**Kick-off: programmable toy robot dinosaur**

Our preschool range needs a singing, dancing dinosaur for children from two years. The child puts one tile in each of three places on its back, for voice, mood and music, and the toy performs that combination. We plan 200,000 a year.

**What it does**
- Bows at least 30°, one full bow within 2 s, and rolls at 35 mm/s or more.
- Turns its head at least 12° each way, swings its arms through 30° and opens its mouth 20 mm at the lips. These three must also work while it stands still.
- Tells three tiles and an empty place apart, at each place. A tile must not fit the wrong place, and comes out with 20 N at most.
- Has three lit buttons, a tail button, an off switch with two play modes, and two volumes.

**Limits**
- Upright: at most 325 mm high, 130 mm wide and 320 mm long, to suit our shelf pack.
- At most 1.1 kg, ready to play.
- 6 V from ordinary household alkaline cells, changed by an adult; three hours of dancing on a set.
- Stands on an 8° slope, facing any way.
- Indoor use, with saliva, crumbs and a damp cloth.
- EN 71-1, ASTM F963 and EN IEC 62115, including drops from 850 mm. No loose piece may fit the 31.7 mm small-parts cylinder. No moving part may hurt a finger, and a child will force every joint.

**Who makes it**
We are a toy maker with our own tool room, moulding, decorating and assembly lines. Our suppliers cover die casting, sheet metal, wire, turned parts, extrusion, rubber, textiles, packaging, motors and electronics. The toy should go together on a hand line with ordinary drivers, and come apart again for repair.

**Design reasoning**

**1. What the dance asks of the drives**

The hip is the heavy axis. I estimate 0.65 kg above it, centred 50 mm up. At 25° of bow that needs 0.65 × 9.81 × 0.05 × sin 25° = 0.13 N m. Climbing the 8° slope takes 0.9 × 9.81 × sin 8° × 0.012 = 0.015 N m at the wheels. Arms, head and jaw are light; a child's grip is their real load case.

**2. Two motors**

- One motor, with each direction serving half the body, cannot move its mouth while it bows.
- Five motors, for hips, wheels, arms, neck and jaw, could draw 5 × 0.5 = 2.5 A at stall.
- Two motors draw 1.0 A at stall. One bows and rolls the toy; the other works arms, head and jaw from one cam shaft.

The price is coupling: the toy bows whenever it rolls, and arms, head and jaw always move together.

**3. Cells as a counterweight**

Running, each motor draws about 0.2 A; with sound, say 0.5 A in all. AAA cells of about 1 Ah last two hours. Four C cells add some 170 g and bring the toy close to the mass limit. Four AA cells of about 2 Ah give four hours. They lie low in the tail, 69.5 mm behind the hip, and balance the large head.

**4. A shell split into back and belly**

Left and right halves would run a seam through all three tile places. I split the torso into back and belly, with the seam near the shoulder and hip axes, so hubs and bearings drop in. The back slopes 42° and both shells are drawn square to it, so the tile pockets mould straight. Shells are ABS, 2.2 mm thick.

**5. A gearbox that is also the pelvis**

The hip gearbox is 34 mm wide and screwed to both legs, making one rigid frame. The torso swings on its two hollow 25 mm journals, in acetal bearings. A 3 mm hexagonal steel shaft passes through the journals to a gear train in each leg. The legs end 58 mm from the middle, so the toy is 116 mm wide.

Both gearboxes use the same belt ratio, 18:6, and three gear stages of 48:12. That gives 3 × 4 × 4 × 4 = 192:1. A 6 V motor of 11,000 rpm gives 57 rpm free, and 35 rpm at 0.08 N m.

A crank of 6.8 mm throw and a link bow the torso 35° once a turn. A geared quadrant would need reversing and end stops; a crank needs neither. The crank works hardest at about 25° of bow, on its weaker half turn. There the link acts 6.3 mm from the crank's axis and 16.6 mm from the hip's, so the crank needs 0.13 × 6.3 / 16.6 = 0.05 N m. With the slope that is 0.065 N m, against 0.08.

The leg gears (12, 37, 37, 12 teeth) turn a 24 mm wheel once per crank turn: π × 24 × 35 / 60 = 44 mm/s. A free roller carries each toe.

**6. Letting a child win**

- **Clutch.** The second gear slips at 0.14 N m on the output. The motor's stall gives 0.002 × 192 × 0.55 = 0.21 N m, so the clutch goes first.
- **Gear teeth.** At slip the last small mesh carries 0.14 / 0.012 = 12 N. With a form factor of 0.35, that is 12 / (3 × 0.5 × 0.35) = 23 MPa. If one wheel jams, its leg's 12-tooth gears carry 0.14 / 0.0048 = 29 N, or 29 / (4 × 0.8 × 0.35) = 26 MPa. Damp nylon yields near 40 MPa; fatigue has to be tested.
- **Neck.** The cam turns the head 15°. At 16°, two lugs meet pockets in the collar and take an outward twist off the cam. A twist back, at the cam's dead centre, still loads the fork, whose strength has to be worked out.
- **Jaw.** A rod opens it through a spring that gives if the open mouth is pushed shut. Only a light spring closes it.

**7. Everything on the neck's axis**

The cam shaft crosses the neck axis, so the jaw's rod runs straight up through the turning neck. A motor in the head would put weight high up and wires across the neck. Cranks of 8.7 mm throw, in slotted levers 28.2 mm from the shoulder, swing each arm 18° both ways. The rod lifts 4.1 mm at 15 mm behind the hinge, for 16° of jaw.

**8. Tiles that speak through two pegs**

Bare contacts on a tile would meet saliva. Instead, pegs under the tile press two plungers onto silicone keys. Two keys have four states: three tiles and empty. Three tiles with both pegs would read alike, so only the fitted ones have both. Six more are packed beside the toy, two for each place, with one peg or the other. Outline keeps a tile out of the wrong place. A rib stops round and square tiles from going in turned. Two spring catches on the back hold each tile.

**9. Materials and processes at 200,000 a year**

- **Shells, sockets, tiles, gearboxes:** moulded ABS, with draft on walls and ribs, and gates on hidden faces or seams.
- **Lit buttons:** moulded tinted polycarbonate, which passes the lamps' light.
- **Gears:** acetal against nylon in most meshes. Crank gear to cross-shaft gear, and idler to idler, are acetal on acetal and need grease.
- **Link, arm hubs, neck carrier:** glass-filled nylon, for stiffness.
- **Keys:** silicone, pressed over carbon pills.
- **Hexagonal shafts:** headed from steel wire, pressed into holes of 2.91 mm.
- **Battery contacts:** stamped, nickel-plated spring steel.
- **Bought:** motors, belts, switches, lamps, 36 mm speaker, pins, cells and screws.

**10. Wires that stay out of the joints**

The main board sits above the cells. A tile board lies under the back, and a key board behind the left flank, with a lamp beside each key. Only the hip motor's two leads cross a joint, with slack. No wire enters the head, arms or legs. Different plug series keep the battery, switch and speaker leads out of each other's sockets. The two motors' leads can still be swapped, as can the two ribbons, and the home, cam and volume leads among themselves; these plugs must be marked.

**11. Order of assembly**

1. Load the left half of the hip box with pins, motor, shafts, gears and belt; close it and press on the crank.
2. Build the chest box the same way, with neck carrier and cams. Add leaf switches, shoulder pin and arm hubs.
3. Join the boxes with the link and slide on the hip bearings.
4. Fit buttons, sockets, plungers and boards into the back; lay it over the boxes.
5. Fit speaker, battery box, main board and sliders into the belly. Plug in the leads with the belly held 60 mm off, then screw it on.
6. Fit cells and cover.
7. Build the lower head upside down, screw it to the neck and close it with the crested top.
8. Add arms, legs and tiles.

For service, the legs come off first, with two screws each, then the arms, with one each; seven more screws free the belly. The cover's one screw is captive.

**12. Check against the brief**

| Target | Verdict |
|---|---|
| 200,000 a year | Not shown: processes chosen for it; mould cavities, line time and cost have to be worked out |
| Bow 30°, within 2 s | Met at 6 V: 35°, 1.7 s at 35 rpm. At 4.8 V, from part-used cells, the peak load leaves 28 rpm, or 2.1 s if it lasted the whole turn; it doesn't, so the time on such cells has to be tested |
| Roll 35 mm/s | Met at 6 V: 44 mm/s; at 28 rpm still 35 mm/s, with nothing to spare |
| Head 12°, arms 30°, mouth 20 mm | Met: 15°, 36°, 23 mm |
| Those three while standing still | Met: separate motor |
| Tile codes, wrong place | Met: two pegs give four states, and the outline keeps a tile to its place |
| Tile out at 20 N | To be tested; estimate 13 N |
| Buttons, modes, volumes | Met for keys, lamps and switches; missed for the other electronics on the boards, whose circuit, and its layout round keys and plugs, have to be worked out |
| 325 × 130 × 320 mm | Met: 291 × 116 × about 285 mm |
| 1.1 kg | Met: estimate 0.9 kg |
| 6 V household cells | Met: four AA |
| Three hours | To be tested; estimate four |
| 8° slope | To be tested; estimate 11° at worst, leaning back on the heel skids. Only motor and gear friction stop it rolling, against 0.015 N m at the wheels; whether it needs a brake when off has to be worked out |
| Indoor use, saliva, damp cloth | To be tested; nothing is sealed, so a coating for the boards has to be worked out |
| Small parts | Loose tiles met, at 41 mm or more across; pieces broken off to be tested |
| Standards, drops, forced joints, fingers | Missed for fingers at the hips; all else to be tested |
| Hand line, repair | Met for shells and limbs, which are screwed; missed for the gearboxes, whose pressed cranks and gears need a press to fit and a puller to open. The right-hand hip crank, hip pinion and arm crank must slide onto their hexagons, the first held by a screw, the others by the leg and the arm's lever, so that both boxes open without a puller; room for that screw, and the added play, have to be worked out. The other pieces stay pressed, which takes a hand press besides your ordinary drivers; that is open until you agree to it |

Weak spots, all still open:
- The gap behind each thigh opens in a bow and needs the finger test most. It closes as the torso rises, and belly screws and slide switches leave no room for a guard, so the spring named next must keep the squeeze harmless.
- Near a crank's dead centre its force rises above the mid-stroke value. The clutch can't cap it there, so the hip link must get a spring that gives both when pulled and when pushed; its load and room, the squeeze it leaves behind the thigh, and the squeeze at the ends of the arm swing, have to be worked out.
- A press of a few newtons on the tail button rocks the toy back. The heel skids, 0.4 mm off the floor, let it fall back on its feet. The key must yield well below that press, or the heels must reach further back.
- Gates on the sockets and battery cover face gaps of about 0.2 mm and must be trimmed to 0.1 mm.

The model that follows has none of the changes named above yet, and must not be released without them.

design.py (build123d, millimetres) builds the pieces and their assembly, and ends with product, the parts list, where each made piece names the folder of its shop programs. Its other words: bodies: what moves as one, the first standing still; joins: how the copies of a body hold; joints: a tree, each at 0 in the pose drawn; stops: copies that meet at the end of a range; loops: pins that close a linkage; couples: gears, screws, belts and cables; followers: pushed along until they touch; rolls: how it runs on the floor; springs: their two ends; cables: drawn only; order: each copy with the way it comes from, and how far; show: about six seconds of the product at work; along: threaded on before the wire is fixed; pushed: stays until it is moved on; bends: pressed aside as the other moves; limbs: a latch, tab or flap that bends as part of its piece; yearly: how many are made in a year; spec: the ratings, loads, sizes and flows of such a product; drives: what moves each axis; tools: tool points with their payload. Part 1 of 4:

FILE: design.py
"""Dancing toy dinosaur: two motors bow it, roll it, wave its arms, turn its head and work its jaw."""

import math
from bisect import bisect
from functools import cache
from itertools import accumulate

from build123d import *


# ---------------------------------------------------------------- sizes

WALL, DRAFT, SKIN_DRAFT = 2.2, 0.6, 0.026  # shells; degrees on ribs and bosses; slope of the skin at a parting
PLAY, LAND = 0.2, 7  # between moulded pieces that slide; the longest seat without draft
COVE, SHUT_OFF = 0.8, 3  # radius of inside corners between walls; degrees where a mould's steel shuts on steel
SIDE = Rot(90, 0, 0)  # a side view: X forward, Y up, Z to the robot's right
FLIP = Rot(180, 0, 0)

# Thread-forming screws of 2.6 and 2.2, and flanged ones of 2
PILOT, CLEAR, BOSS, WELL, TUBE = 2.1, 2.9, 5.5, 5.4, 8.0
SMALL_PILOT, SMALL_CLEAR, SMALL_BOSS, FLANGED_PILOT = 1.75, 2.4, 4.6, 1.6

# Axes
HIP_Z, LEAN, BOW = 77, 42, 35  # the back slopes by LEAN; back and belly are drawn from the mould square to it
NECK_X, NECK_Z, NECK_TURN, NECK_STOP = 25, 183, 15, 16
SHOULDER, ARM_Y, ARM_SWING = (68, 10), 38, 18  # in the torso's frame
LEG_Y = 39
JAW_PIVOT, JAW_OPEN, JAW_STOP = (15, 6), 16, 17  # in the head's frame
TORSO = Pos(0, 0, HIP_Z) * Rot(0, -LEAN, 0)
HEAD = Pos(NECK_X, 0, NECK_Z)

# Head, from the top of the neck: x, half width, bottom, seam, top, fullness above and below
HEAD_ROWS = [(-48, 0, 37, 37, 37, 2.1, 2.2), (-37, 33, 7, 36, 73, 2.1, 2.3), (-17, 51, -6, 35, 94, 2.2, 2.5), (-1, 56, -6, 35, 99, 2.2, 2.6),
             (11, 56, 1, 35, 99, 2.2, 2.8), (25, 55, 18, 35, 94, 2.2, 3.2), (37, 55, 17, 34, 87, 2.2, 3.2), (51, 54, 12, 32, 83, 2.3, 3),
             (69, 51, 10, 33, 84, 2.4, 2.8), (87, 43, 13, 38, 82, 2.4, 2.6), (101, 29, 25, 47, 73, 2.3, 2.3), (110, 0, 52, 52, 52, 2.2, 2.2)]
# Cheek, nostril's rim and nostril: centre, reach, push, crispness, and the length over which it fades forward
HEAD_SWELLS = (((29, 54, 35), (15, 40, 22), (0, 3, 0), 6, 26), ((88, 27, 74), (11, 10, 14), (0.3, 0.4, 1.2), 4, 0),
               ((89, 27, 74), (6, 5, 14), (-0.6, -0.6, -2.4), 4, 0))
HEAD_SCREW, HEAD_SEAT, HEAD_PILOT, HEAD_SPLAY = (-8, 38.5), 31, 12, 6  # the screws splay, so that a straight driver passes the flanks
HEAD_PEGS, HEAD_PEG = [(62, 26), (62, -26)], 4.4
NECK_ROOM, HEAD_FLOOR = 62, 0.6
JAW_ROWS = [(-13, 0, 13, 13, 18, 2, 2.6), (5, 40, -10, 17, 22, 2, 2.8), (25, 48, -13.5, 20, 25, 2, 2.7), (39, 48, -13, 18, 23, 2, 2.5),
            (55, 45, -11, 14, 19, 2, 2.3), (73, 38, -6, 12, 17, 2, 2.2), (88, 26, 4, 14, 19, 2, 2.1), (99, 0, 18, 18, 23, 2, 2)]
JAW_REAR = [(-20, -20), (3, -20), (4, -6), (13, 0, 10), (20, 10, 15), (24, 18.5, 5), (45, 24), (-20, 24)]
THROAT_NOTCH = 39
LINER_Z, LINER_T, LINER_FRONT, LINER_SCREWS = 4.2, 1.8, 86, [(64, 14), (64, -14)]
HINGE_Y, HINGE_T, HINGE_TAIL, JAW_PIN, JAW_PIN_L = 20, 3, (-13, 11), 3, 8  # an arm in each cheek
HINGE_ARM = [(HINGE_TAIL[0], 1.2), (17, 1.2), (26, 3.3), (36, -9), (86, -9), (86, 4), (60, 9.4), (48, 12), (34, 17, 10), (14, 17, 10), HINGE_TAIL]
LEVER_W, LEVER_CROWN, LEVER_END = 7, 3, -14  # the jaw's lever on the rod
JAW_SPRING_X, JAW_SPRING_L, JAW_SPRING_FREE, JAW_SPRING_D, JAW_SPRING_WIRE = -11, 15, 21.5, 5.0, 0.35
SAVER_L, SAVER_FREE, SAVER_D, SAVER_WIRE = 12, 16, 6.4, 0.6
CREST = Pos(-35, 0, 76) * Rot(0, -52, 0)
SPIKES = [((-20, 89), 33, 15.5, 23), ((-36, 71), 56, 10.5, 16), ((-42.5, 54.5), 71, 10.5, 14.5)]  # foot, lean, radius, height
CREST_WALL, CREST_SCREWS = 1.6, [((-5, 0), -3.2), ((16, 0), -3.6)]  # place and seat

# Torso, along the back from the hip axis: the same columns
TORSO_ROWS = [(-140, 0, 58, 58, 58, 2.2, 2.3), (-132, 17, 39, 51, 74, 2.2, 2.5), (-118, 27, 20, 42, 75, 2.3, 2.8), (-100, 34, 0, 32, 70, 2.6, 3),
              (-62, 43, -28, 16, 69, 2.7, 2.9), (-30, 47, -41, 7, 69, 2.7, 2.6), (0, 48, -44, 4, 69, 2.7, 2.4), (34, 46, -36, 8, 69, 2.7, 2.4),
              (58, 41, -20, 13, 71, 2.5, 2.4), (74, 35, -5, 23, 83, 2.4, 2.5), (86, 29, 12, 49, 95, 2.1, 2.3), (100, 27.5, 30.5, 66, 108, 2, 2.1),
              (116, 27, 49, 84, 125, 2, 2)]
HIP_WALL, THIGH_ROOM, HEEL_ROOM, SHOULDER_WALL, ARM_ROOM = 26.5, 35, 31, 24, 22.5
TRUNNION, HUB_D = 25, 12  # journals of hip and shoulder
BEARING_R, BEARING_T, BEARING_TOP, BEARING_LIP = 15.2, 2.1, 35.5, 16.8  # the hip's bearings
SPOTS = [((61, 58), 7.5), ((50, 46), 5), ((-108, 54), 6.5), ((-119, 58), 4.5)]
CLOSING = [((-44, 34), 7), ((-44, -34), 7), ((-126, 0), 42)]  # screws from belly to back: place and seat
CHEST_LUGS, LUG_Y = [(47, -9), (87, 29)], 13.5
CHEST_EAR, EAR_Y = (47.5, 44), 21.5
BELLY_GROOVES, GROOVE_W, GROOVE_DEPTH, GROOVE_HALF, BEAD = [-62 + 33 * k for k in range(5)], 1.2, 0.5, 31, 2.4
GRILLE_U, GRILLE_PITCH, GRILLE = 20, 5.5, [7, 11, 13, 11, 7]  # half lengths of its slots
SPEAKER_D, SPEAKER_W, SPEAKER_RIM, SPEAKER_EARS, CLAMP_T, CLAMP_EAR = 36, -30, 2, [(11.5, 18.7), (-11.5, -18.7)], 1.6, 2.1
SPEAKER_PILOT_FLOOR = -32.9  # 1.3 short of the belly's skin

# Sockets and tiles
SOCKET_PITCH, SOCKET_U, SOCKET_Y, SOCKET_FLOOR, SOCKET_TOP, SOCKET_WALL = 50, -14.5, 24, 62, 78, 1.6
SOCKETS = {"Round": [(24, -24, 23.9), (24, 24, 23.9), (-24, 24, 23.9), (-24, -24, 23.9)],
           "Triangle": [(0, -32, 6.5), (28, 24, 6.5), (-28, 24, 6.5)],
           "Square": [(23, -24, 6), (23, 24, 6), (-23, 24, 6), (-23, -24, 6)]}
SOCKET_AT = {name: SOCKET_U + SOCKET_PITCH * (1 - k) for k, name in enumerate(SOCKETS)}
SOCKET_SCREWS, CODE_PEGS, PLUNGER_D, CATCH_BEND = [(10, 0), (-10, 0)], [(0, 7), (0, -7)], 3.0, 5
TILE_BASE, TILE_T, TILE_YAW, GATE_FLAT = 8.4, 6, {"Round": 15, "Triangle": 0, "Square": 5}, 0.6
TILE_PLATE = [(-10.5, 10, 2), (10.5, 10, 2), (21.5, 31, 6), (0, 66, 10.5), (-21.5, 31, 6)]
TILE_BOARD_W, BOARD_T, TILE_BOARD_HALF, TAIL_SCREW = 54.5, 1.6, 13, (-93.5, 0)
DOME_H, DOME_D, DOME_PEG, KEY_TRAVEL, PILL_GAP, PILL_D, PILL_T = 4.0, 9.0, 3.6, 0.9, 0.45, 2.2, 0.5
TAIL_BUTTON_U, TAIL_BUTTON_D, TAIL_SLEEVE_W = -109, 19, 63

# Lit buttons on the left flank: centre on the skin, slopes of the skin there, outline
BUTTONS = {"Round": ((34, 39, 48), (27, -7), [(12.5, -11, 10.9), (12.5, 11, 10.9), (-12.5, 11, 10.9), (-12.5, -11, 10.9)]),
           "Triangle": ((-17, 40.3, 47), (26, 0), [(17.5, -9, 4.5), (0, 16, 5.5), (-17.5, -9, 4.5)]),
           "Square": ((-64, 38, 47), (22, 6), [(11.5, -10.5, 4), (11.5, 10.5, 4), (-11.5, 10.5, 4), (-11.5, -10.5, 4)])}
BUTTON_CROWN, BUTTON_PROUD, BUTTON_RIM, BEZEL, SYMBOL_INSET, SYMBOL_LINE = 34, 4.5, 4.6, 2.2, 4.2, 1.6
KEY_BOARD_Y, KEY_BOARD_W, KEY_BOARD_U, KEY_RIBS, KEY_NOTCH_W = 17.5, (41, 57), (-76, 41), (-44, 13), 53
SLIDER, SLIDER_YAW, SLIDER_STEP, KNOB_D = (-62, 43, 17), 10, 2.5, 9
SLIDER_BROW = [(-9.6, 3.3, 1), (9.6, -2.7, 1), (9.6, 6.8, 6.5), (-9.6, 6.8, 2.4)]
SLIDER_LIP = [(-9.8, -7, 6.5), (9.8, -7, 2), (9.8, -4.5), (-9.8, 2.3)]
SWITCH_BODY, SWITCH_EARS, SWITCH_FACE = (13, 6, 5), 9.5, -4.2
MODE_TAGS, VOLUME_TAGS = [(x, z) for z in (1.2, -1.2) for x in (-4.5, -1.5, 1.5, 4.5)], [(x, 0) for x in (3, 0, -3)]
MODE_LABEL = [(-52, 9, 1.5), (-81, 20, 1.5), (-78, 4, 9), (-61, -4, 9)]

# Battery box under the tail, for four IEC LR6 cells
CELL_X, CELL_Z, CELL_PITCH, CELL_L = -69.5, 26, 15, 50.3
CELL_XS = [CELL_X + CELL_PITCH * (1.5 - k) for k in range(4)]
BAY_HALF, BAY_ROOF, BAY_WALL, BAY_PARTING = 27.6, 7.5, 1.5, -4
BAY_EARS = [((-50, 14), -9), ((-50, -14), -9), ((-119.5, 10.5), 36), ((-119.5, -10.5), 36)]
CONTACT_T, CONTACT_W, CONTACT_Z, CONTACT_SCREW_Y = 0.4, 6, 12.5, 21.5
CONTACT_LEAN, CONTACT_FLARE, CONTACT_R, CONTACT_TIP, CONTACT_PRESS = 8, 35, 1.6, 3.8, 0.2
CONTACT_FREE = 6  # degrees that a leaf is bent further than it sits: a free gap of 47.3, and 5 to 8 N on cells of 49.2 to 50.5
CONTACT_FOOT, CONTACT_HOLES, BRIDGE_LEGS = (-7, 2.8), [(0, 2.4), (-5, 1.2)], (-CELL_PITCH / 2, CELL_PITCH / 2)
COVER_END, COVER = -100, [(-119, -28.5), (-68, -28.5, 3), (-68, -8, 2), (-49, -8, 7), (-49, 8, 7), (-68, 8, 2), (-68, 28.5, 3), (-119, 28.5)]
COVER_SCREW, COVER_SEAT, COVER_SCREW_L, COVER_WAIST, WASHER = (-55, 0), -27, 12, (2.2, 7.5), (2.3, 5.5, 0.4)
COVER_HOOD, INSERT_TOP = [(-59.6, -10.2, 1), (-46.8, -10.2, 8), (-46.8, 10.2, 8), (-59.6, 10.2, 1)], -15.4
MAIN_BOARD, MAIN_BOARD_Z, MAIN_SCREWS = (52, 48), 17.5, [(22, 11), (-22, -11), (22, -11), (-22, 11)]

# Limbs, in side view: x, lower and upper edge, thickness outward and inward, fullness
ARM_ROWS = [(-20, 0, 0, 0, 0, 2.2), (-13, -15, 15, 12, 10.5, 2.2), (0, -20, 19.5, 17, 13, 2.3), (12, -20, 16.5, 17, 13, 2.2),
            (23, -13, 16, 14, 13, 2.1), (33, -11, 23, 16, 16, 2.1), (44, -13, 23, 18, 18, 2.1), (55, -11, 15, 14, 14, 2.1), (62, 0, 0, 0, 0, 2.1)]
FOOT_ROWS = [(-28, 14, 14, 0, 0, 3), (-25, 4, 32, 10, 8, 3), (-15, 3, 45, 15, 11.5, 3), (10, 3, 45, 16, 11.5, 3), (40, 3, 44, 17, 13, 2.8),
             (62, 3, 42, 17, 15, 2.6), (78, 4, 32, 14, 14, 2.4), (88, 14, 14, 0, 0, 2.2)]
THIGH_ROWS = [(16, 0, 0, 0, 0, 2.4), (26, -17, 19, 8, 6.5, 2.4), (44, -25, 28, 13, 10, 2.5), (58, -28, 29, 17, 11, 2.6),
              (77, -32.5, 33, 19, 12, 2.6), (95, -27, 27, 16.5, 11, 2.6), (109.5, 0, 0, 0, 0, 2.6)]  # upward, with rear and front edge
TOE_X, ANKLE_BLEND = 76, 8
TOE_ROWS = [(-14.5, 17, 17, 0, 0, 2.2), (-11, 7.5, 26, 13, 1, 2.2), (-6, 5, 31, 16, 1, 2.2), (0, 4.5, 32.5, 18, 1, 2.2), (6, 5, 31, 16, 1, 2.2),
            (11, 7.5, 26, 13, 1, 2.2), (14.5, 17, 17, 0, 0, 2.2)]
FINGER_ROWS = [(-14.5, 0, 0, 0, 0, 2.6), (-11, -4.6, 4.6, 13, 1, 2.8), (-6, -6.4, 6.4, 17, 1, 2.8), (0, -7, 7, 19, 1, 2.8),
               (6, -6.4, 6.4, 17, 1, 2.8), (11, -4.6, 4.6, 13, 1, 2.8), (14.5, 0, 0, 0, 0, 2.6)]
CLAW_WALL, CLAW_GROOVE, CLAW_DEPTH, TONGUE = 1.5, 5, 2.4, 1.6
FINGERS_AT, FINGERS_DOWN, FINGER_REACH = (47, -4), 32, 10
FINGER_LIP = [(-9, 5.6), (-4.2, -PLAY, 2), (-0.6, -PLAY, 2), (3.3, 4.5, 4), (4.2, 9), (-9, 9)]  # in side view, from the root of the claws
TOE_SCREW, HEEL_SCREW, ARM_SCREW, HIP_SCREW_X, HIP_SEAT = (58, 27), (-20, 33), (15, -3), 9, 6
TOE_BLADE, TOE_BLADE_HALF, TOE_BLADE_L = (9, 18, 31), 10, 6  # the cross behind the toes: its foot, middle and top
HEEL_SKID = [(-27.6, 9), (-26.6, 0.4, 1), (-23.6, 0.4, 1), (-21, 5)]  # under the sole
LOCK_HOLE = (0, HIP_Z + 9)
HUB_FLAT, HUB_END, SHOULDER_SCREW_Z, SHOULDER_PIN, SHOULDER_PIN_L = 4.8, -0.5, -3.4, 4, 60

# Leg gears and wheels
LEG_MODULE, SUN_TEETH, IDLER_TEETH, WHEEL_TEETH, LEG_GEAR_Z = 0.8, 12, 37, 12, (-5.5, -1.5)
WHEEL_X = -11.5  # set back to stand behind the centre of mass
WHEEL_D, RIM_D, TYRE_Z, ROLLER_X, ROLLER_D, ROLLER_W, AXLE_D, AXLE_Z = 24, 20, (0, 6), 60, 18, 7, 3, (-9, 11)
TRUNNION_END, GATE_LUG_X, GATE_LUG_D, GATE_SUNK = -10.5, 4.6, 2, 0.3

# The two gearboxes share motor, pulleys and gears. Their Z runs to the robot's right
MODULE, PINION_TEETH, GEAR_TEETH = 0.5, 12, 48
SHIFT, BACKLASH = 0.3, 0.1  # in modules: pinions are shifted out and wheels in; backlash comes off each gear
STAGE = MODULE * (PINION_TEETH + GEAR_TEETH) / 2
BOX_HALF, BOX_WALL, BOX_PIN, BOX_PIN_L, JOURNAL, HEX = 17, 1.5, 2, 32, 7, 3
FACE, PINION_FACE, FIRST_Z, SECOND_Z, OUTPUT_Z, BELT_Z = 3, 7.6, 7, 2.5, -5.3, 13.2
BIG_PULLEY, SMALL_PULLEY, BELT_D = 18, 6, 1.2  # pitch diameters and cord
MOTOR_D, MOTOR_FLATS, MOTOR_L, MOTOR_Z = 20, 15, 25, 9.6
CLUTCH_R, CLUTCH_DEPTH, CLUTCH_FLANK, CLUTCH_BAR, CLUTCH_WEB, CLUTCH_JOURNAL = 4.4, 0.35, 30, 0.8, 1, 3.6
CRANK_SHAFT, CROSS_SHAFT, SHAFT_CHAMFER = 35.6, 73, 0.4  # both bottom in the blind holes of their end pieces, which sets the end play
GEAR_HUB_D, GEAR_HUB_Z, TIMING_HOLE = 6.4, -8.6, ((4.2, 0), 1.5)
CRANK_LOW, CRANK_PIN, FORK_Z, LINK_Z, LINK_EYE = 17.2, 5, (19, 21.2), (20.2, 22.4), 4.1
CARRIER_D, CARRIER_FLANGE, COLLAR_Z, CARRIER_SCREW_Y, CARRIER_PEG, CARRIER_PEG_D = 24, 29, 171.5, 8, (-6.5, 7.2), 2.4
NECK_POCKET, NECK_LUG_Y, NECK_LUG_TOP, NECK_FORK_D = 6.2, 14.3, -7, 31.6
ROD_D, ROD_STEM, ROD_COLLAR, ROD_COLLAR_T, ROD_GUIDE_END = 4, 3.6, 7, 1.4, -18.5
NECK_CAM_Y, NECK_CAM_R, NECK_CAM_W, JAW_CAM_R = 10.5, 6.2, 3.8, 6.8
LINK_PIVOT, CHEST_MOTOR, HIP_MOTOR = (37, 18), (40.6, 31.6), (-10, -21)
HIP_BOX_SCREWS = [(9, -18), (9, 17), (-29, 32), (-31, -15)]
CHEST_BOX_SCREWS = [(57.6, -4.7), (55.3, 51), (31.9, 42.6)]
HOME_SCREW, HOME_PEG_D, WIRE_GRIP = (38, 3), 4, (-22, -3.5)
LEAF_ROOT, LEAF_BEND, LEAF_Z, CAM_SWITCH_TURN, CAM_SWITCH_REACH = 6, 1.2, (-1.7, -0.3), 14, 35

# ---------------------------------------------------------------- modelling helpers

CUT = Mode.SUBTRACT


@cache
def sculpted(rows, side, wall=0.0, swells=(), along=90, around=48, past=3.0):
    """The upper (side 1) or lower (-1) half of a smooth body along X; with a wall, the room inside it, which runs past the parting.
    A row is x, centre y, half width, parting z, height above, depth below, and fullness above and below (2 is an ellipse).
    A swell stands on both sides of y = 0."""
    xs = [r[0] for r in rows]
    columns = (lambda r: (r[0], r[1], r[3]), lambda r: (r[2] ** 2, r[4] ** 2, r[5] ** 2), lambda r: (r[0], r[6], r[7]))
    curves = [Edge.make_spline([Vector(*pick(r)) for r in rows], parameters=xs).geom_adaptor() for pick in columns]

    @cache
    def sizes(x):
        (_, y, mid), squares, (_, *full) = (c.Value(x).Coord() for c in curves)
        half, above, below = (math.sqrt(max(s, 0.01)) for s in squares)
        return y, mid, half, above if side > 0 else below, full[side < 0]

    def point(x, turn):
        y, mid, half, high, n = sizes(x)
        c, s = math.cos(turn), math.sin(turn)
        r = (abs(c) ** n + abs(s) ** n) ** (-1 / n)
        c, s = (r * c, r * s) if 0 <= turn <= math.pi else (math.copysign(1, math.pi / 2 - turn), min(turn, math.pi - turn))
        y, z = y + (half - min(SKIN_DRAFT * high, half / 4) * s) * c, mid + side * high * s
        for centre, reach, push, crisp, fade in swells:
            ahead = max(x - centre[0], 0) if fade else 0
            k = math.exp(-math.hypot(*((a - b) / d for a, b, d in zip((x - ahead, abs(y), z), centre, reach))) ** crisp - (ahead / (fade or 1)) ** 2)
            x, y, z = x + k * push[0], y + k * push[1] * (1 if y > 0 else -1), z + k * push[2] * (s > 1e-9)
        return Vector(x, y, z)

    def inset(x, turn):
        p = point(x, turn)
        return p - (point(x, turn + 1e-3) - p).cross(point(x + 1e-3, turn) - p).normalized() * (side * wall) if wall else p

    fine = [xs[0] + (xs[-1] - xs[0]) * (1 - math.cos(math.pi * k / 400)) / 2 for k in range(401)]
    fine = [x for x in fine if min(sizes(x)[2:4]) > 1 + abs(wall)]
    run = [0, *accumulate(math.hypot(b - a, max(abs(u - v) for u, v in zip(sizes(a)[:4], sizes(b)[:4]))) for a, b in zip(fine, fine[1:]))]
    sections = []
    for k in range(along + 1):
        i = min(bisect(run, s := run[-1] * k / along) - 1, len(run) - 2)
        x = fine[i] + (fine[i + 1] - fine[i]) * (s - run[i]) / (run[i + 1] - run[i])
        extra = past / math.hypot(sizes(x)[3], past) if wall else 0
        points = [inset(x, (math.pi + 2 * extra) * j / around - extra) for j in range(around + 1)]
        sections.append([Vector(points[around // 2].X, p.Y, p.Z) for p in points] if k in (0, along) else points)
    skin = Face.make_surface_from_array_of_points(sections, tol=0.06, min_deg=3, max_deg=3)
    edges = skin.edges().sort_by(lambda e: abs((e @ 1 - e @ 0).X))
    ends, rims = edges[:2], edges[2:]
    chords = [Edge.make_line(e @ 0, e @ 1) for e in ends]
    if not wall and len({r[3] for r in rows}) == 1:
        parting = Face(Wire([*rims, *chords]))
    else:
        parting = Face.make_surface_from_curves(*(e if e.is_forward else e.reversed() for e in rims))
    return Solid(Shell([skin, parting, *(Face(Wire(pair)) for pair in zip(ends, chords))]))


def upright(rows):
    """Rows given as x, half width, bottom, parting, top, and fullness above and below."""
    return tuple((x, 0, half, mid, top - mid, mid - low, *full) for x, half, low, mid, top, *full in rows)


def sideways(rows):
    """Rows of a limb, given as x, its two edges, its thickness outward and inward, and fullness."""
    return tuple((x, (low + top) / 2, (top - low) / 2, 0, out, inward, n, n) for x, low, top, out, inward, n in rows)


def post(at, d, tip, root, draft=DRAFT):
    """A round boss or core pin along Z: d across at its tip, wider at its root."""
    wide = d / 2 + abs(root - tip) * math.tan(math.radians(draft))
    plane = Plane((*at, tip), x_dir=(0.6, 0.8, 0), z_dir=(0, 0, root - tip))
    return Solid.make_cone(d / 2, wide, abs(root - tip), plane) if draft else Solid.make_cylinder(d / 2, abs(root - tip), plane)


def pin(at, d, z0, z1):
    """A round hole or peg along Z, without draft."""
    return post(at, d, z0, z1, 0)


def pilot(at, mouth, floor, d=PILOT):
    """The cored hole for a thread-forming screw: d across at the mouth, with draft."""
    return post(at, d - 2 * abs(mouth - floor) * math.tan(math.radians(DRAFT)), floor, mouth)


def seat_for(at, d, mouth, floor):
    """A pin's seat: a short straight land at the floor, and draft above it."""
    land = floor + math.copysign(4.5, mouth - floor)
    return pin(at, d, floor, land).fuse(post(at, d, land, mouth))


def contour(corners, grow=0.0, z=0.0):
    """A closed outline through corners (x, y) or (x, y, radius), anticlockwise, moved outward by grow."""
    spots, ends = [Vector(c[0], c[1], z) for c in corners], []
    for k, p in enumerate(spots):
        a, b = (p - spots[k - 1]).normalized(), (spots[(k + 1) % len(spots)] - p).normalized()
        turn = math.atan2(a.cross(b).Z, a.dot(b))
        out = Vector(a.Y + b.Y, -a.X - b.X).normalized()
        p = p + out * (grow / math.cos(turn / 2))
        r = max(corners[k][2] + math.copysign(1, turn) * grow, 0.2) if len(corners[k]) > 2 else 0
        reach = r * abs(math.tan(turn / 2))
        ends.append((p - a * reach, p - out * math.copysign(r / math.cos(turn / 2) - r, turn), p + b * reach) if r else (p,))
    edges = []
    for here, following in zip(ends, ends[1:] + ends[:1]):
        if len(here) > 1:
            edges.append(Edge.make_three_point_arc(*here))
        edges.append(Edge.make_line(here[-1], following[0]))
    return Wire(edges)


def slab(corners, tip, root, grow=0.0, draft=DRAFT):
    """A wall, rib or pocket along Z: the outline at its tip, wider at its root."""
    if not draft:
        return Solid.extrude(Face(contour(corners, grow, tip)), (0, 0, root - tip))
    return Solid.make_loft([contour(corners, grow, tip), contour(corners, grow + abs(root - tip) * math.tan(math.radians(draft)), root)], ruled=True)


def tub(corners, tip, root, grow=0.0, r=COVE):
    """A slab whose edges are rounded at its tip: the room in a cup, or the cup's outside."""
    solid = slab(corners, tip, root, grow)
    return solid.fillet(r, solid.faces().sort_by(Axis.Z)[0 if tip < root else -1].edges())


def oblong(x0, x1, y0, y1, r=0):
    """The corners of a rectangle."""
    (x0, x1), (y0, y1) = sorted((x0, x1)), sorted((y0, y1))
    return [(x, y, r) if r else (x, y) for x, y in ((x0, y0), (x1, y0), (x1, y1), (x0, y1))]


def block(x0, x1, y0, y1, z0, z1):
    return slab(oblong(x0, x1, y0, y1), z0, z1, draft=0)


def across(corners, y0, y1, grow=0.0, draft=0):
    """An outline of (x, z) corners, drawn out from its tip at y0 to its root at y1."""
    return slab(corners, -y0, -y1, grow, draft).moved(SIDE)


def outlined(corners):
    """A face for a sketch, from its corners."""
    return Face(contour(corners))


def turned(points):
    """An outline of (radius, z) corners, revolved about Z."""
    return Solid.revolve(Face(contour(points).moved(SIDE)), 360, Axis.Z)


def polar(origin, length, angle):
    return origin[0] + length * math.cos(math.radians(angle)), origin[1] + length * math.sin(math.radians(angle))


def bearing(a, b):
    """The direction from a to b, in degrees."""
    return math.degrees(math.atan2(b[1] - a[1], b[0] - a[0]))


def meeting(a, ra, b, rb):
    """The point ra from a and rb from b, on the left of the way from a to b."""
    d = math.dist(a, b)
    return polar(a, ra, bearing(a, b) + math.degrees(math.acos((ra * ra + d * d - rb * rb) / (2 * ra * d))))


def wrapped(circles):
    """The corners of a taut outline round circles (centre, radius), anticlockwise."""
    normals = [bearing(a, b) - math.degrees(math.acos((ra - rb) / math.dist(a, b))) for (a, ra), (b, rb) in zip(circles, circles[1:] + circles[:1])]
    corners = []
    for k, (centre, r) in enumerate(circles):
        sweep = (normals[k] - normals[k - 1]) % 360
        corners.append((*polar(centre, r / math.cos(math.radians(sweep / 2)), normals[k] - sweep / 2), r))
    return corners


def shifted(corners, x, y):
    return [(c[0] + x, c[1] + y, *c[2:]) for c in corners]


def hexagon(across_flats):
    return [polar((0, 0), across_flats / math.sqrt(3), 60 * k) for k in range(6)]


def teeth(module, count, z0, z1):
    """Involute spur teeth of 20 degrees, with a tooth on +X."""
    pitch, angle = module * count / 2, math.radians(20)
    shift = SHIFT if count < 17 else -SHIFT
    base, root, tip = pitch * math.cos(angle), pitch + (shift - 1.25) * module, pitch + (shift + 1) * module

    def half(r):
        roll = math.acos(min(base / r, 1))
        return math.degrees((math.pi / 2 + 2 * shift * math.tan(angle) - BACKLASH) / count + math.tan(angle) - angle - math.tan(roll) + roll)

    radii, edges = [max(base, root), (2 * max(base, root) + tip) / 3, tip], []
    for k in range(count):
        def spot(r, way, tooth=k):
            return Vector(*polar((0, 0), r, 360 * tooth / count + way * half(r)), z0)
        if root < base:
            edges += [Edge.make_line(spot(root, way), spot(base, way)) for way in (-1, 1)]
        edges += [Edge.make_three_point_arc(*(spot(r, way) for r in radii)) for way in (-1, 1)]
        edges += [Edge.make_line(spot(tip, -1), spot(tip, 1)), Edge.make_line(spot(root, 1), spot(root, -1, k + 1))]
    return Solid.extrude(Face(Wire.combine(edges)[0]), (0, 0, z1 - z0))


def meshed(a, count_a, turn_a, b, count_b):
    """How far the gear at b is turned when it meshes with the one at a."""
    return bearing(a, b) + 180 + 180 / count_b - (turn_a - bearing(a, b)) * count_a / count_b


def bore(d, z0, z1, lead=0.3):
    """A hole on the axis with a lead-in at both ends. A long one is relieved above its land, so that its pin draws."""
    r, land = d / 2, min(z1 - lead, z0 + LAND)
    relief = [(r + (z1 - lead - land) / 80, z1 - lead)] if land < z1 - lead else []
    return turned([(0, z0), (r + lead, z0), (r, z0 + lead), (r, land), *relief, (r + lead, z1), (0, z1)])


def well(at, seat, skin):
    """A screw's counterbore from the skin to its seat, and the hole on from there."""
    return [post(at, WELL, seat, skin), pin(at, CLEAR, seat, seat + math.copysign(12, seat - skin))]


# ---------------------------------------------------------------- places worked out from the sizes

def in_torso(x, z):
    """A point of the side view, in the torso's frame."""
    return polar((0, 0), math.hypot(x, z - HIP_Z), bearing((0, HIP_Z), (x, z)) - LEAN)


def upright_at(p):
    """A point of the torso's frame, in the side view."""
    return polar((0, HIP_Z), math.hypot(*p), bearing((0, 0), p) + LEAN)


# The cam shaft lies on the neck's axis, straight up the draw from the shoulders
CAM = (SHOULDER[0], (SHOULDER[0] * math.cos(math.radians(LEAN)) - NECK_X) / math.sin(math.radians(LEAN)))
CAM_Z = upright_at(CAM)[1]
ARM_THROW = (CAM[1] - SHOULDER[1]) * math.sin(math.radians(ARM_SWING))
CARRIER_NECK = COLLAR_Z - BOX_WALL - PLAY - NECK_Z
NECK_THROW = NECK_CAM_Y * math.tan(math.radians(NECK_TURN))
SAVER_Z = JAW_PIVOT[1] - LEVER_CROWN - SAVER_L
JAW_LIFT = JAW_PIVOT[0] * math.sin(math.radians(JAW_OPEN))
HOOD_ROOF = polar(JAW_PIVOT, math.dist(JAW_PIVOT, HINGE_TAIL), bearing(JAW_PIVOT, HINGE_TAIL) - JAW_STOP)[1]
SPLAYS = {side: Pos(HEAD_SCREW[0], side * HEAD_SCREW[1], HEAD_SEAT) * Rot(side * HEAD_SPLAY, 0, 0) for side in (1, -1)}
CHEST_A = polar(CAM, STAGE, -110)
CHEST_B = polar(CHEST_A, STAGE, -130)
# The hip crank is at its dead centre when the torso is upright
CRANK = polar((0, 0), MODULE * (GEAR_TEETH - 2 * SHIFT), 125)
HIP_A = polar(CRANK, STAGE, 200)
HIP_B = polar(HIP_A, STAGE, 290)
LINK_ENDS = [polar((0, 0), math.hypot(*LINK_PIVOT), bearing((0, 0), LINK_PIVOT) + LEAN - bow) for bow in (0, BOW)]
HIP_THROW = (math.dist(CRANK, LINK_ENDS[1]) - math.dist(CRANK, LINK_ENDS[0])) / 2
LINK_L = math.dist(CRANK, LINK_ENDS[0]) + HIP_THROW
CRANK_TURN = bearing(LINK_ENDS[0], CRANK)
# The hip box's peg bends one leaf switch when the torso is upright, and the left arm's crank the other when the mouth is shut and the head straight.
# The hip is braked as its switch closes, about a degree short of upright, so the crank rests some 25 degrees off its dead centre.
HOME_PEG = polar((0, 0), math.hypot(*HIP_BOX_SCREWS[1]), bearing((0, 0), HIP_BOX_SCREWS[1]) - LEAN)
LEAF_Y = HOME_PEG[1] - HOME_PEG_D / 2 - HOME_SCREW[1] + LEAF_BEND + 0.05
CRANK_EYE = polar((0, 0), ARM_THROW, -90 - CAM_SWITCH_TURN)
UNDER_CRANK = Pos(*CAM, -BOX_HALF) * Rot(0, 0, CAM_SWITCH_TURN) * Pos(-CAM_SWITCH_REACH, LEAF_BEND - ARM_THROW - LINK_EYE - LEAF_Y, 0)
LEAF_SWITCHES = {"Home": (Pos(*HOME_SCREW, -BOX_HALF), HOME_PEG[0] - HOME_SCREW[0], LEAF_BEND),
                 "Cam": (UNDER_CRANK, CAM_SWITCH_REACH + CRANK_EYE[0], LEAF_BEND - ARM_THROW - CRANK_EYE[1] - 0.03)}
WHEEL, ROLLER = (WHEEL_X, WHEEL_D / 2), (ROLLER_X, ROLLER_D / 2)
UPPER_IDLER = (0, HIP_Z - LEG_MODULE * (SUN_TEETH + IDLER_TEETH) / 2)
LOWER_IDLER = meeting(UPPER_IDLER, LEG_MODULE * (IDLER_TEETH - 2 * SHIFT), WHEEL, LEG_MODULE * (IDLER_TEETH + WHEEL_TEETH) / 2)
HAND_SCREW = polar(FINGERS_AT, -FINGER_REACH, -FINGERS_DOWN)
FINGERS = Location(Plane((*FINGERS_AT, 0), x_dir=(0, 0, -1), z_dir=(*polar((0, 0), 1, -FINGERS_DOWN), 0)))
TOES = Location(Plane((TOE_X + 0.1, 0, 0), x_dir=(0, 0, -1), z_dir=(1, 0, 0)))
HUB_IN_ARM = Pos(0, 0, -ARM_Y) * Rot(0, 0, 90 + LEAN)
BAY = Pos(CELL_X, 0, CELL_Z)
TORSO_IN_BAY = BAY.inverse() * TORSO
COLLAR = (TORSO * SIDE).inverse() * HEAD  # the neck, seen from the chest box
STANDING = TORSO.inverse()  # the upright frame, seen from the torso
SLIDERS = {side: Pos(SLIDER[0], side * SLIDER[1], SLIDER[2]) * Rot(0, 0, SLIDER_YAW if side > 0 else 180 - SLIDER_YAW) for side in (1, -1)}


# ---------------------------------------------------------------- head

def head(side, wall=0.0):
    return sculpted(upright(HEAD_ROWS), side, wall, HEAD_SWELLS, *((120, 84) if side > 0 else (90, 48)))


def jaw(wall=0.0):
    return sculpted(upright(JAW_ROWS), -1, wall)


def crest_slots():
    """The crest's screws lean, so their holes are slots that the core leaves straight."""
    seats = [(CREST * Pos(*p, seat)).position for p, seat in CREST_SCREWS]
    return [slab(oblong(s.X - 3.9, s.X + 0.9, -CLEAR / 2, CLEAR / 2, 0.8), s.Z + 7.5, s.Z - 8) for s in seats]


def splayed(d, tip, root, side):
    """A well or boss for a head screw, d wide. It widens toward the cheek as the driver leans, and still draws straight."""
    (x, y), draft = HEAD_SCREW, (tip - root) * math.tan(math.radians(DRAFT))
    high, low = (y + (HEAD_SEAT - z) * math.tan(math.radians(HEAD_SPLAY)) for z in (tip, root))
    small, large = (oblong(x - d / 2, x + d / 2, side * (high - d / 2), side * (end + d / 2), d / 2 - 0.1) for end in (high, low))
    return Solid.make_loft([contour(small, 0, tip), contour(large, draft, root)], ruled=True)


def head_well(side):
    x, y = HEAD_SCREW
    slot = slab(oblong(x - CLEAR / 2, x + CLEAR / 2, side * (y - CLEAR / 2 - 0.5), side * (y + CLEAR / 2), 1.4), 37, HEAD_SEAT - 1)
    return (splayed(WELL, HEAD_SEAT + 1, -8, side) & block(-20, 20, -20, 20, -50, 0).moved(SPLAYS[side])).fuse(slot)


def skull():
    """The top of the head as it leaves the mould."""
    x, y = HEAD_SCREW
    with BuildPart() as part:
        add(head(1))
        # Posts to the lower head, and pads for the crest's screws
        pads = [Solid.extrude(Face(Wire.make_circle(2.7)).moved(CREST * Pos(*p, seat)), (-1, 0, 9)) for p, seat in CREST_SCREWS]
        posts = [slab(oblong(x - 2.4, x + 2.4, side * (y - 3.4), side * (y + 2), 2.3), 25, 100) for side in (1, -1)]
        posts += [post(p, HEAD_PEG + 2.2, 25, 100) for p in HEAD_PEGS]
        add(head(1, WALL).cut(*posts, *pads), mode=CUT)
        add([s for p in HEAD_PEGS for s in (pin(p, HEAD_PEG - 0.08, 28, 37.5), pilot(p, 37.5, 75.3, HEAD_PEG - 0.08))], mode=CUT)
        add(crest_slots(), mode=CUT)
    return part.part


def make_head_top():
    hole = turned([(0, 0), (PILOT / 2, 0), (PILOT / 2, HEAD_PILOT), (0, HEAD_PILOT + 0.3 * PILOT)])
    with BuildPart() as part:
        add(skull())
        add([hole.moved(place * Rot(0, 0, 90)) for place in SPLAYS.values()], mode=CUT)
    return part.part


def jaw_pin_way(side):
    """A jaw pin's seat in both walls of its hood, and the groove along which it is pushed in from the cheek."""
    inner, outer = HINGE_Y - JAW_PIN_L / 2, HINGE_Y + JAW_PIN_L / 2
    r = JAW_PIN / 2 - 0.02
    way = turned([(0, inner), (r, inner), (r, outer - 0.4), (r + 0.2, outer), (r + 0.7, outer + 48), (0, outer + 48)])
    return way.moved(SIDE * Pos(*JAW_PIVOT, 0) * (FLIP if side > 0 else Location()))


def make_head_bottom():
    x, z = JAW_PIVOT
    seat, floor, lever_roof = z + JAW_SPRING_L, HEAD_FLOOR + WALL, z + 10
    lever = oblong(LEVER_END - 1, 22, -LEVER_W / 2 - PLAY, LEVER_W / 2 + PLAY)
    arms = [oblong(HINGE_TAIL[0] - 1.2, 26, side * HINGE_Y - HINGE_T / 2 - 0.1, side * HINGE_Y + HINGE_T / 2 + 0.1) for side in (1, -1)]
    with BuildPart() as part:
        add(head(-1))
        # Three hoods cover the jaw's arms and its lever; the roofs of the outer ones stop the jaw
        hoods = [slab(c, HOOD_ROOF + WALL, -8, 1.8) for c in arms] + [slab(lever, lever_roof + 1.5, -8, 1.4)]
        hoods.append(post((JAW_SPRING_X, 0), JAW_SPRING_D + 4, seat + 1.6, -8))
        hoods += [across([(x - 3.7, -8), (x + 3.7, -8), (x + 3.5, z + 3.5, 3.4), (x - 3.5, z + 3.5, 3.4)], side * (HINGE_Y + 2), side * 46)
                  for side in (1, -1)]
        hoods += [slab(oblong(x - 3.2, x + 3.2, side * (HINGE_Y - JAW_PIN_L / 2 - 1.2), side * HINGE_Y), z + 3.2, -8) for side in (1, -1)]
        posts = [splayed(TUBE + 0.4, 36, -8, side) for side in (1, -1)] + [post(p, HEAD_PEG + 1.6, 40, 5) for p in HEAD_PEGS]
        add(head(-1, WALL).cut(post((0, 0), NECK_ROOM + 2 * WALL, floor, -10), *hoods, *posts), mode=CUT)
        # An eye round each jaw pin
        eye = [(x - 3.4, z - 3.8), (x + 3.7, z - 3.8, 3.6), (x + 3.9, z + 5), (x - 3.4, z + 5)]
        add([across(eye, side * (HINGE_Y - JAW_PIN_L / 2 - 1.1), side * (HINGE_Y + JAW_PIN_L / 2)).cut(head(-1)) for side in (1, -1)])
        add([pin(p, HEAD_PEG, 29, 37) for p in HEAD_PEGS])
        add([pilot(p, 37, 18, 2.4) for p in HEAD_PEGS], mode=CUT)
        add(post((0, 0), NECK_ROOM, HEAD_FLOOR, -10, 3), mode=CUT)
        add([*(slab(c, HOOD_ROOF, -1) for c in arms), slab(lever, lever_roof, -1), post((JAW_SPRING_X, 0), JAW_SPRING_D + 0.8, seat, -1),
             post((JAW_SPRING_X, 0), JAW_SPRING_D + 0.8, lever_roof + 1.2, lever_roof - 0.1, 30), pin((0, 0), 7, z, seat)], mode=CUT)
        for side in (1, -1):
            add([head_well(side), jaw_pin_way(side), pin((0, side * CARRIER_SCREW_Y), CLEAR, -1, 5),
                 pin((CARRIER_PEG[0], side * CARRIER_PEG[1]), CARRIER_PEG_D + 0.1, -1, 5)], mode=CUT)
    return part.part


def make_jaw():
    with BuildPart() as part:
        add(jaw())
        add(jaw(WALL).cut(*(post(p, BOSS, LINER_Z, -15) for p in LINER_SCREWS)), mode=CUT)
        add([across(JAW_REAR, -60, 60), slab(oblong(-40, THROAT_NOTCH, -31, 31, 28), 25, -20, draft=0)], mode=CUT)
        add([pilot(p, LINER_Z, -7) for p in LINER_SCREWS], mode=CUT)
    return part.part


def both_ways(corners, z, low, high):
    """A wall that is widest at the parting z, with draft down to low and up to high."""
    grow = [-abs(end - z) * math.tan(math.radians(DRAFT)) for end in (low, high)]
    return Solid.make_loft([contour(corners, grow[0], low), contour(corners, 0, z), contour(corners, grow[1], high)], ruled=True)


def hinge_hole(side):
    return pin(JAW_PIVOT, JAW_PIN + 0.15, -side * (HINGE_Y - HINGE_T), -side * 60).moved(SIDE)


def arm_root(y):
    """The section of a hinge arm where it crosses the liner's plate, with a cove on each face, drawn out along X."""
    half, low, high = HINGE_T / 2 - 0.04, LINER_Z + 0.02, JAW_PIVOT[1] - 0.02
    flank = [(half - 0.03, low - 1), (half, low, COVE), (half + 1, low), (half + 1, high), (half, high, COVE), (half - 0.03, high + 1)]
    corners = [(y + a, *rest) for a, *rest in flank] + [(y - a, *rest) for a, *rest in reversed(flank)]
    return slab(corners, 22, 90, draft=0).moved(Location(Plane.YZ))


def make_jaw_liner():
    """Two deep arms hinge the jaw in the cheeks and run on as ribs. The lever between them carries only the push of the two springs."""
    z, half, room = JAW_PIVOT[1], LEVER_W / 2, jaw(WALL + PLAY)
    with BuildPart() as part:
        add(block(22, LINER_FRONT, -60, 60, LINER_Z, z))
        add(room, mode=Mode.INTERSECT)
        outside = block(28, 100, -60, 60, -20, z).cut(room)
        for y in (HINGE_Y, -HINGE_Y):
            web = both_ways(oblong(HINGE_TAIL[0], 90, y - HINGE_T / 2, y + HINGE_T / 2), z, -10, 18).fuse(arm_root(y))
            add((across(HINGE_ARM, y - 3, y + 3) & web).cut(outside))
        add(slab(oblong(22, 23.8, -HINGE_Y, HINGE_Y), z + 5, z))
        add([block(LEVER_END, 23, -half, half, LINER_Z, z), pin((0, z), 2 * LEVER_CROWN, -half, half).moved(SIDE),
             across([(5, z), (22.5, z), (22.5, z + 4)], -0.8, 0.8), post((JAW_SPRING_X, 0), JAW_SPRING_D - 1.4, z + 2.5, z, 5)])
        add(slab(oblong(-3.4, 3.4, -ROD_STEM / 2 - 0.15, ROD_STEM / 2 + 0.15, 1), 0, 12, draft=0), mode=CUT)
        add([hinge_hole(side) for side in (1, -1)] + [pin(p, CLEAR, 0, 10) for p in LINER_SCREWS], mode=CUT)
    return part.part


def spike(foot, lean, radius, height, hollow=False):
    """A blunt horn. Its hollow is a steeper cone, which the core can leave."""
    r, h, deep = (radius - CREST_WALL, height - CREST_WALL - 0.6, 11) if hollow else (radius, height, 9)
    shoulder = [(r / 2, 0, h)] if hollow else [(0.45 * r, 0, h), (0.85 * r, 0, 0.5 * h)]
    flank = Edge.make_bezier((0, 0, h), *shoulder, (r, 0, 0))
    skirt = Wire.make_polygon([(r, 0, 0), (r + deep * r / h * (0.5 if hollow else 0.3), 0, -deep), (0, 0, -deep), (0, 0, h)], close=False)
    place = CREST.inverse() * Pos(foot[0], 0, foot[1]) * Rot(0, -lean, 0) * Rot(0, 0, 90)
    return Solid.revolve(Face(Wire([flank, *skirt.edges()])), 360, Axis.Z).moved(place)


def crest_seat():
    return head(1).moved(CREST.inverse() * Pos(-0.03, 0, 0.03))


def make_crest():
    with BuildPart() as part:
        add([spike(*s) for s in SPIKES])
        add([spike(*s, True).cut(*(post(p, BOSS - 0.5, -8, 25) for p, _ in CREST_SCREWS)) for s in SPIKES], mode=CUT)
        add(crest_seat(), mode=CUT)
        add([pilot(p, -2, seat + 10) for p, seat in CREST_SCREWS], mode=CUT)
    return part.part


# ---------------------------------------------------------------- torso

def torso(side, wall=0.0):
    return sculpted(upright(TORSO_ROWS), side, wall, (), 120, 48, 4.0)


def above_neck():
    return block(-40, 90, -50, 50, NECK_Z - 0.3, NECK_Z + 90).moved(STANDING)


def arm_room():
    u, w = SHOULDER
    return [(u - ARM_ROOM - 1.3, -60), (125, -60), (125, w - 4.8), (u - ARM_ROOM, w + 37.4, ARM_ROOM)]


def thigh_room():
    return oblong(-THIGH_ROOM, THIGH_ROOM, -60, THIGH_ROOM, THIGH_ROOM - 0.1)


def leg_room():
    return [(-THIGH_ROOM, 25), in_torso(-HEEL_ROOM, 59), in_torso(-HEEL_ROOM, -10), (THIGH_ROOM + 1.1, -65), (THIGH_ROOM, 25)]


def recess(corners, y, side, grow=0.0):
    """The room for a limb beside the belly; its floor leans in with the draw."""
    return across(corners, side * (y - grow), side * 60, grow).rotate(Axis((0, side * y, 8), (1, 0, 0)), -side * DRAFT)


def slider_notch(side, way):
    """The knob's slot, as a notch that opens toward the other shell."""
    reach = KNOB_D / 2 + PLAY
    half = reach + 0.4 + SLIDER_STEP * (1 if side > 0 else 0.5)
    return across(oblong(-half, half, -way * reach, way * 20, reach - 0.1), -6, 6).moved(Pos(SLIDER[0] + 0.2, side * SLIDER[1], SLIDER[2]))


def button_holes():
    return [across(shifted(outline, u, w), 25.5, 55, PLAY + 0.05) for (u, _, w), _, outline in BUTTONS.values()]

def make_back():
    floor = SOCKET_FLOOR - WALL
    screws = [(u + x, y) for u in SOCKET_AT.values() for x, y in SOCKET_SCREWS]
    ears = [(CHEST_EAR[0], side * EAR_Y) for side in (1, -1)]
    key_bosses = [(u, KEY_BOARD_Y + BOARD_T + SMALL_BOSS / 2 + 0.1) for u in KEY_RIBS]
    tail = (TAIL_BUTTON_U, 0)
    with BuildPart() as part:
        add(torso(1))
        # The bezels of the buttons, the brows over the sliders, the spots and the beads round hips and shoulders stand 0.8 proud
        raised = [across(shifted(outline, u, w), 55, 15, BEZEL) for (u, _, w), _, outline in BUTTONS.values()]
        raised += [pin(p, 2 * r, side * 8, side * 55).moved(SIDE) for p, r in SPOTS for side in (1, -1)]
        raised += [across(shifted(SLIDER_BROW, SLIDER[0], SLIDER[2]), side * 30, side * 55) for side in (1, -1)]
        add(torso(1, -0.8) & Compound(raised))
        above_rim = across([(-45, 12.5), (0, 6), (45, 11), (70, 22), (80, 36), (80, 70), (-45, 70)], -60, 60)
        for room, y in ((thigh_room(), HIP_WALL), (arm_room(), SHOULDER_WALL)):
            add(torso(1, -0.8) & Compound([across(room, side * (y + 1.5), side * 60, BEAD) & above_rim for side in (1, -1)]))
        inside = [slab(shifted(SOCKETS[name], u, 0), floor, 80, WALL) for name, u in SOCKET_AT.items()]
        inside += [post(p, BOSS + 3, TILE_BOARD_W, 62) for p in screws]
        inside += [post(TAIL_SCREW, BOSS, TILE_BOARD_W, 80), post(tail, TAIL_BUTTON_D + 3.4, TAIL_SLEEVE_W, 85)]
        inside += [post(p, BOSS, 0, 85) for p, _ in CLOSING] + [post(p, BOSS, CHEST_EAR[1] + WALL, 80) for p in ears]
        # Slotted ribs hold the key board
        inside += [post(p, SMALL_BOSS, KEY_BOARD_W[0], 70) for p in key_bosses]
        inside += [slab(c, KEY_BOARD_W[0], 70) for u in KEY_RIBS
                   for c in (oblong(u - 1.6, u + 1.6, KEY_BOARD_Y - 4, KEY_BOARD_Y), oblong(u - 0.8, u + 0.8, KEY_BOARD_Y - 1, KEY_BOARD_Y + 3))]
        # A cross-shaped post stands on each hip bearing, and fingers close the belly's slots over the shoulders
        inside += [slab(oblong(u0, u1, side * y0, side * y1), BEARING_TOP + drop, 75) for side in (1, -1)
                   for u0, u1, y0, y1, drop in ((-1, 10, HIP_WALL - 1.8, HIP_WALL - 0.3, 0.05), (6.4, 7.8, HIP_WALL - 5.5, HIP_WALL + 5, -2.5))]
        arm_fingers = [oblong(SHOULDER[0] - 4.5, SHOULDER[0] + 4.5, side * (SHOULDER_WALL - 1.6), side * (SHOULDER_WALL - 0.4)) for side in (1, -1)]
        inside += [slab(c, 9, 75) for c in arm_fingers]
        add(torso(1, WALL).cut(*inside), mode=CUT)
        add([slab(c, SHOULDER[1] + 3, 30, -0.1) for c in arm_fingers])
        notches = [across(thigh_room(), side * (HIP_WALL + 1), side * 60) for side in (1, -1)]
        notches += [across(arm_room(), side * (SHOULDER_WALL + 1), side * 60) for side in (1, -1)] + [slider_notch(side, -1) for side in (1, -1)]
        notches += [slab(oblong(5, 9, side * (HIP_WALL - BEARING_T - 0.1), side * (HIP_WALL + 2)), BEARING_TOP + 0.05, 30, draft=15)
                    for side in (1, -1)]
        add([above_neck(), *notches, pin(SHOULDER, HUB_D + 2 * PLAY, -26, 26).moved(SIDE)], mode=CUT)
        add(button_holes(), mode=CUT)
        add([slab(shifted(SOCKETS[name], u, 0), SOCKET_FLOOR, 82, PLAY) for name, u in SOCKET_AT.items()], mode=CUT)
        catches = [(Pos(u, 0, SOCKET_FLOOR), side) for u in SOCKET_AT.values() for side in (1, -1)]
        add([barb_core(side).moved(place) for place, side in catches], mode=CUT)
        add([catch(side).moved(place) for place, side in catches])
        holes = [post(p, BOSS + 0.3, 50, 63) for p in screws]
        holes += [pin((u + x, y), PLUNGER_D + 0.3, 58, 63) for u in SOCKET_AT.values() for x, y in CODE_PEGS]
        holes += [pilot(TAIL_SCREW, TILE_BOARD_W, 68), post(tail, TAIL_BUTTON_D + 2 * PLAY, TAIL_SLEEVE_W - 1, 85)]
        holes += [pilot(p, seat + 1, seat + 19) for p, seat in CLOSING] + [pilot(p, CHEST_EAR[1] + WALL, 58) for p in ears]
        holes += [pilot(p, KEY_BOARD_W[0], 52, FLANGED_PILOT) for p in key_bosses]
        holes += [block(u - 4, u + 4, KEY_BOARD_Y - 0.1, KEY_BOARD_Y + BOARD_T + 0.1, 35, KEY_NOTCH_W) for u in KEY_RIBS]
        add(holes, mode=CUT)
    return part.part


def catch_half(z):
    """Half the width of a catch, z above the socket's floor."""
    return 3 - 2 * (z + 1) / (SOCKET_WALL + TILE_BASE + 4.5)


def catch(side):
    """A tapered finger beside a socket; its barb bears on the tile's base with a ramp of 45 degrees.
    It bends by 0.5, and a pair lets go at about 13 N."""
    y, top = SOCKET_Y - SOCKET_WALL, SOCKET_WALL + TILE_BASE
    profile = [(y + 0.25, -1), (y + 2, -1), (y + 2, 1.6), (y + 1.38, 2.6), (y + 1.02, top), (y + 0.98, top + 3.5), (y + 0.2, top + 3.5),
               (y - 0.75, top + 0.5), (y + 0.1, top - 0.35)]
    finger = Solid.extrude(Face(contour([(side * a, b) for a, b in profile]).moved(Location(Plane.YZ.offset(-4)))), (8, 0, 0))
    return finger & across([(way * catch_half(z), z) for way, z in ((-1, -1), (1, -1), (1, top + 3.5), (-1, top + 3.5))], -30, 30)


def barb_core(side):
    """The core passes through the socket's floor here to form the barb's underside. It tapers as the catch does, and its back leans too."""
    y, tip, root = SOCKET_Y - SOCKET_WALL + 0.1, SOCKET_WALL + TILE_BASE + 0.5, -4
    ends = [contour(oblong(-catch_half(z), catch_half(z), side * (y - 1.1 - (tip - z) * math.tan(math.radians(SHUT_OFF))), side * (y + 0.2)), 0, z)
            for z in (tip, root)]
    return Solid.make_loft(ends, ruled=True)


def ear(corners, y, side, w0, w1):
    """A thin wall that rises from the belly behind a limb."""
    return slab(oblong(corners[0][0] - 1, corners[1][0] + 1, side * (y - 1.55), side * (y - 0.45)), w1 + 1, w0) & across(corners, -60, 60)


def limb_recesses(grow=0.0):
    return [recess(c, y, side, grow) for c, y in ((leg_room(), HIP_WALL), (arm_room(), SHOULDER_WALL)) for side in (1, -1)]


def cradle(r, top):
    """A slot with a round floor about the origin. The mould shuts along its edges, so they lean up to its top."""
    floor = r * math.tan(math.radians(45 - SHUT_OFF / 2))
    wide = floor + (top + r) * math.tan(math.radians(SHUT_OFF))
    return [(-floor, -r, r - 0.05), (floor, -r, r - 0.05), (wide, top), (-wide, top)]


def journal_slots():
    """The outlines of the belly's slots for hip bearings and arm hubs, each with the wall that it is cut in."""
    return [(cradle(BEARING_R + 0.05, 50), HIP_WALL), (shifted(cradle(HUB_D / 2 + PLAY, 50), *SHOULDER), SHOULDER_WALL)]


def make_hip_bearing():
    """A closed ring on the trunnion. Its plate fills the belly's slot and stands against the back; half a sleeve runs in to the hip box"""
    face, r = HIP_WALL - BEARING_T, TRUNNION / 2 + 0.05
    with BuildPart() as part:
        with BuildSketch(Plane.XY.offset(face)):
            add(outlined([(-BEARING_R, 0), (BEARING_R, 0), *cradle(BEARING_R, BEARING_TOP)[2:]]))
        extrude(amount=BEARING_T)
        with BuildSketch(Plane.XZ):
            add(outlined([(r - 1, BOX_HALF + PLAY), (r + 1.8, BOX_HALF + PLAY), (r + 1.9, face - 2), (BEARING_LIP, face - 2),
                          (BEARING_LIP, face - 0.5), (BEARING_R, face - 0.5), (BEARING_R, HIP_WALL), (r - 1, HIP_WALL)]))
        revolve(axis=Axis.Z, revolution_arc=-180)
        add(turned([(0, BOX_HALF), (r + 0.5, BOX_HALF), (r + 0.15, BOX_HALF + 0.8), (r, face), (r, HIP_WALL), (0, HIP_WALL)]), mode=CUT)
    return part.part
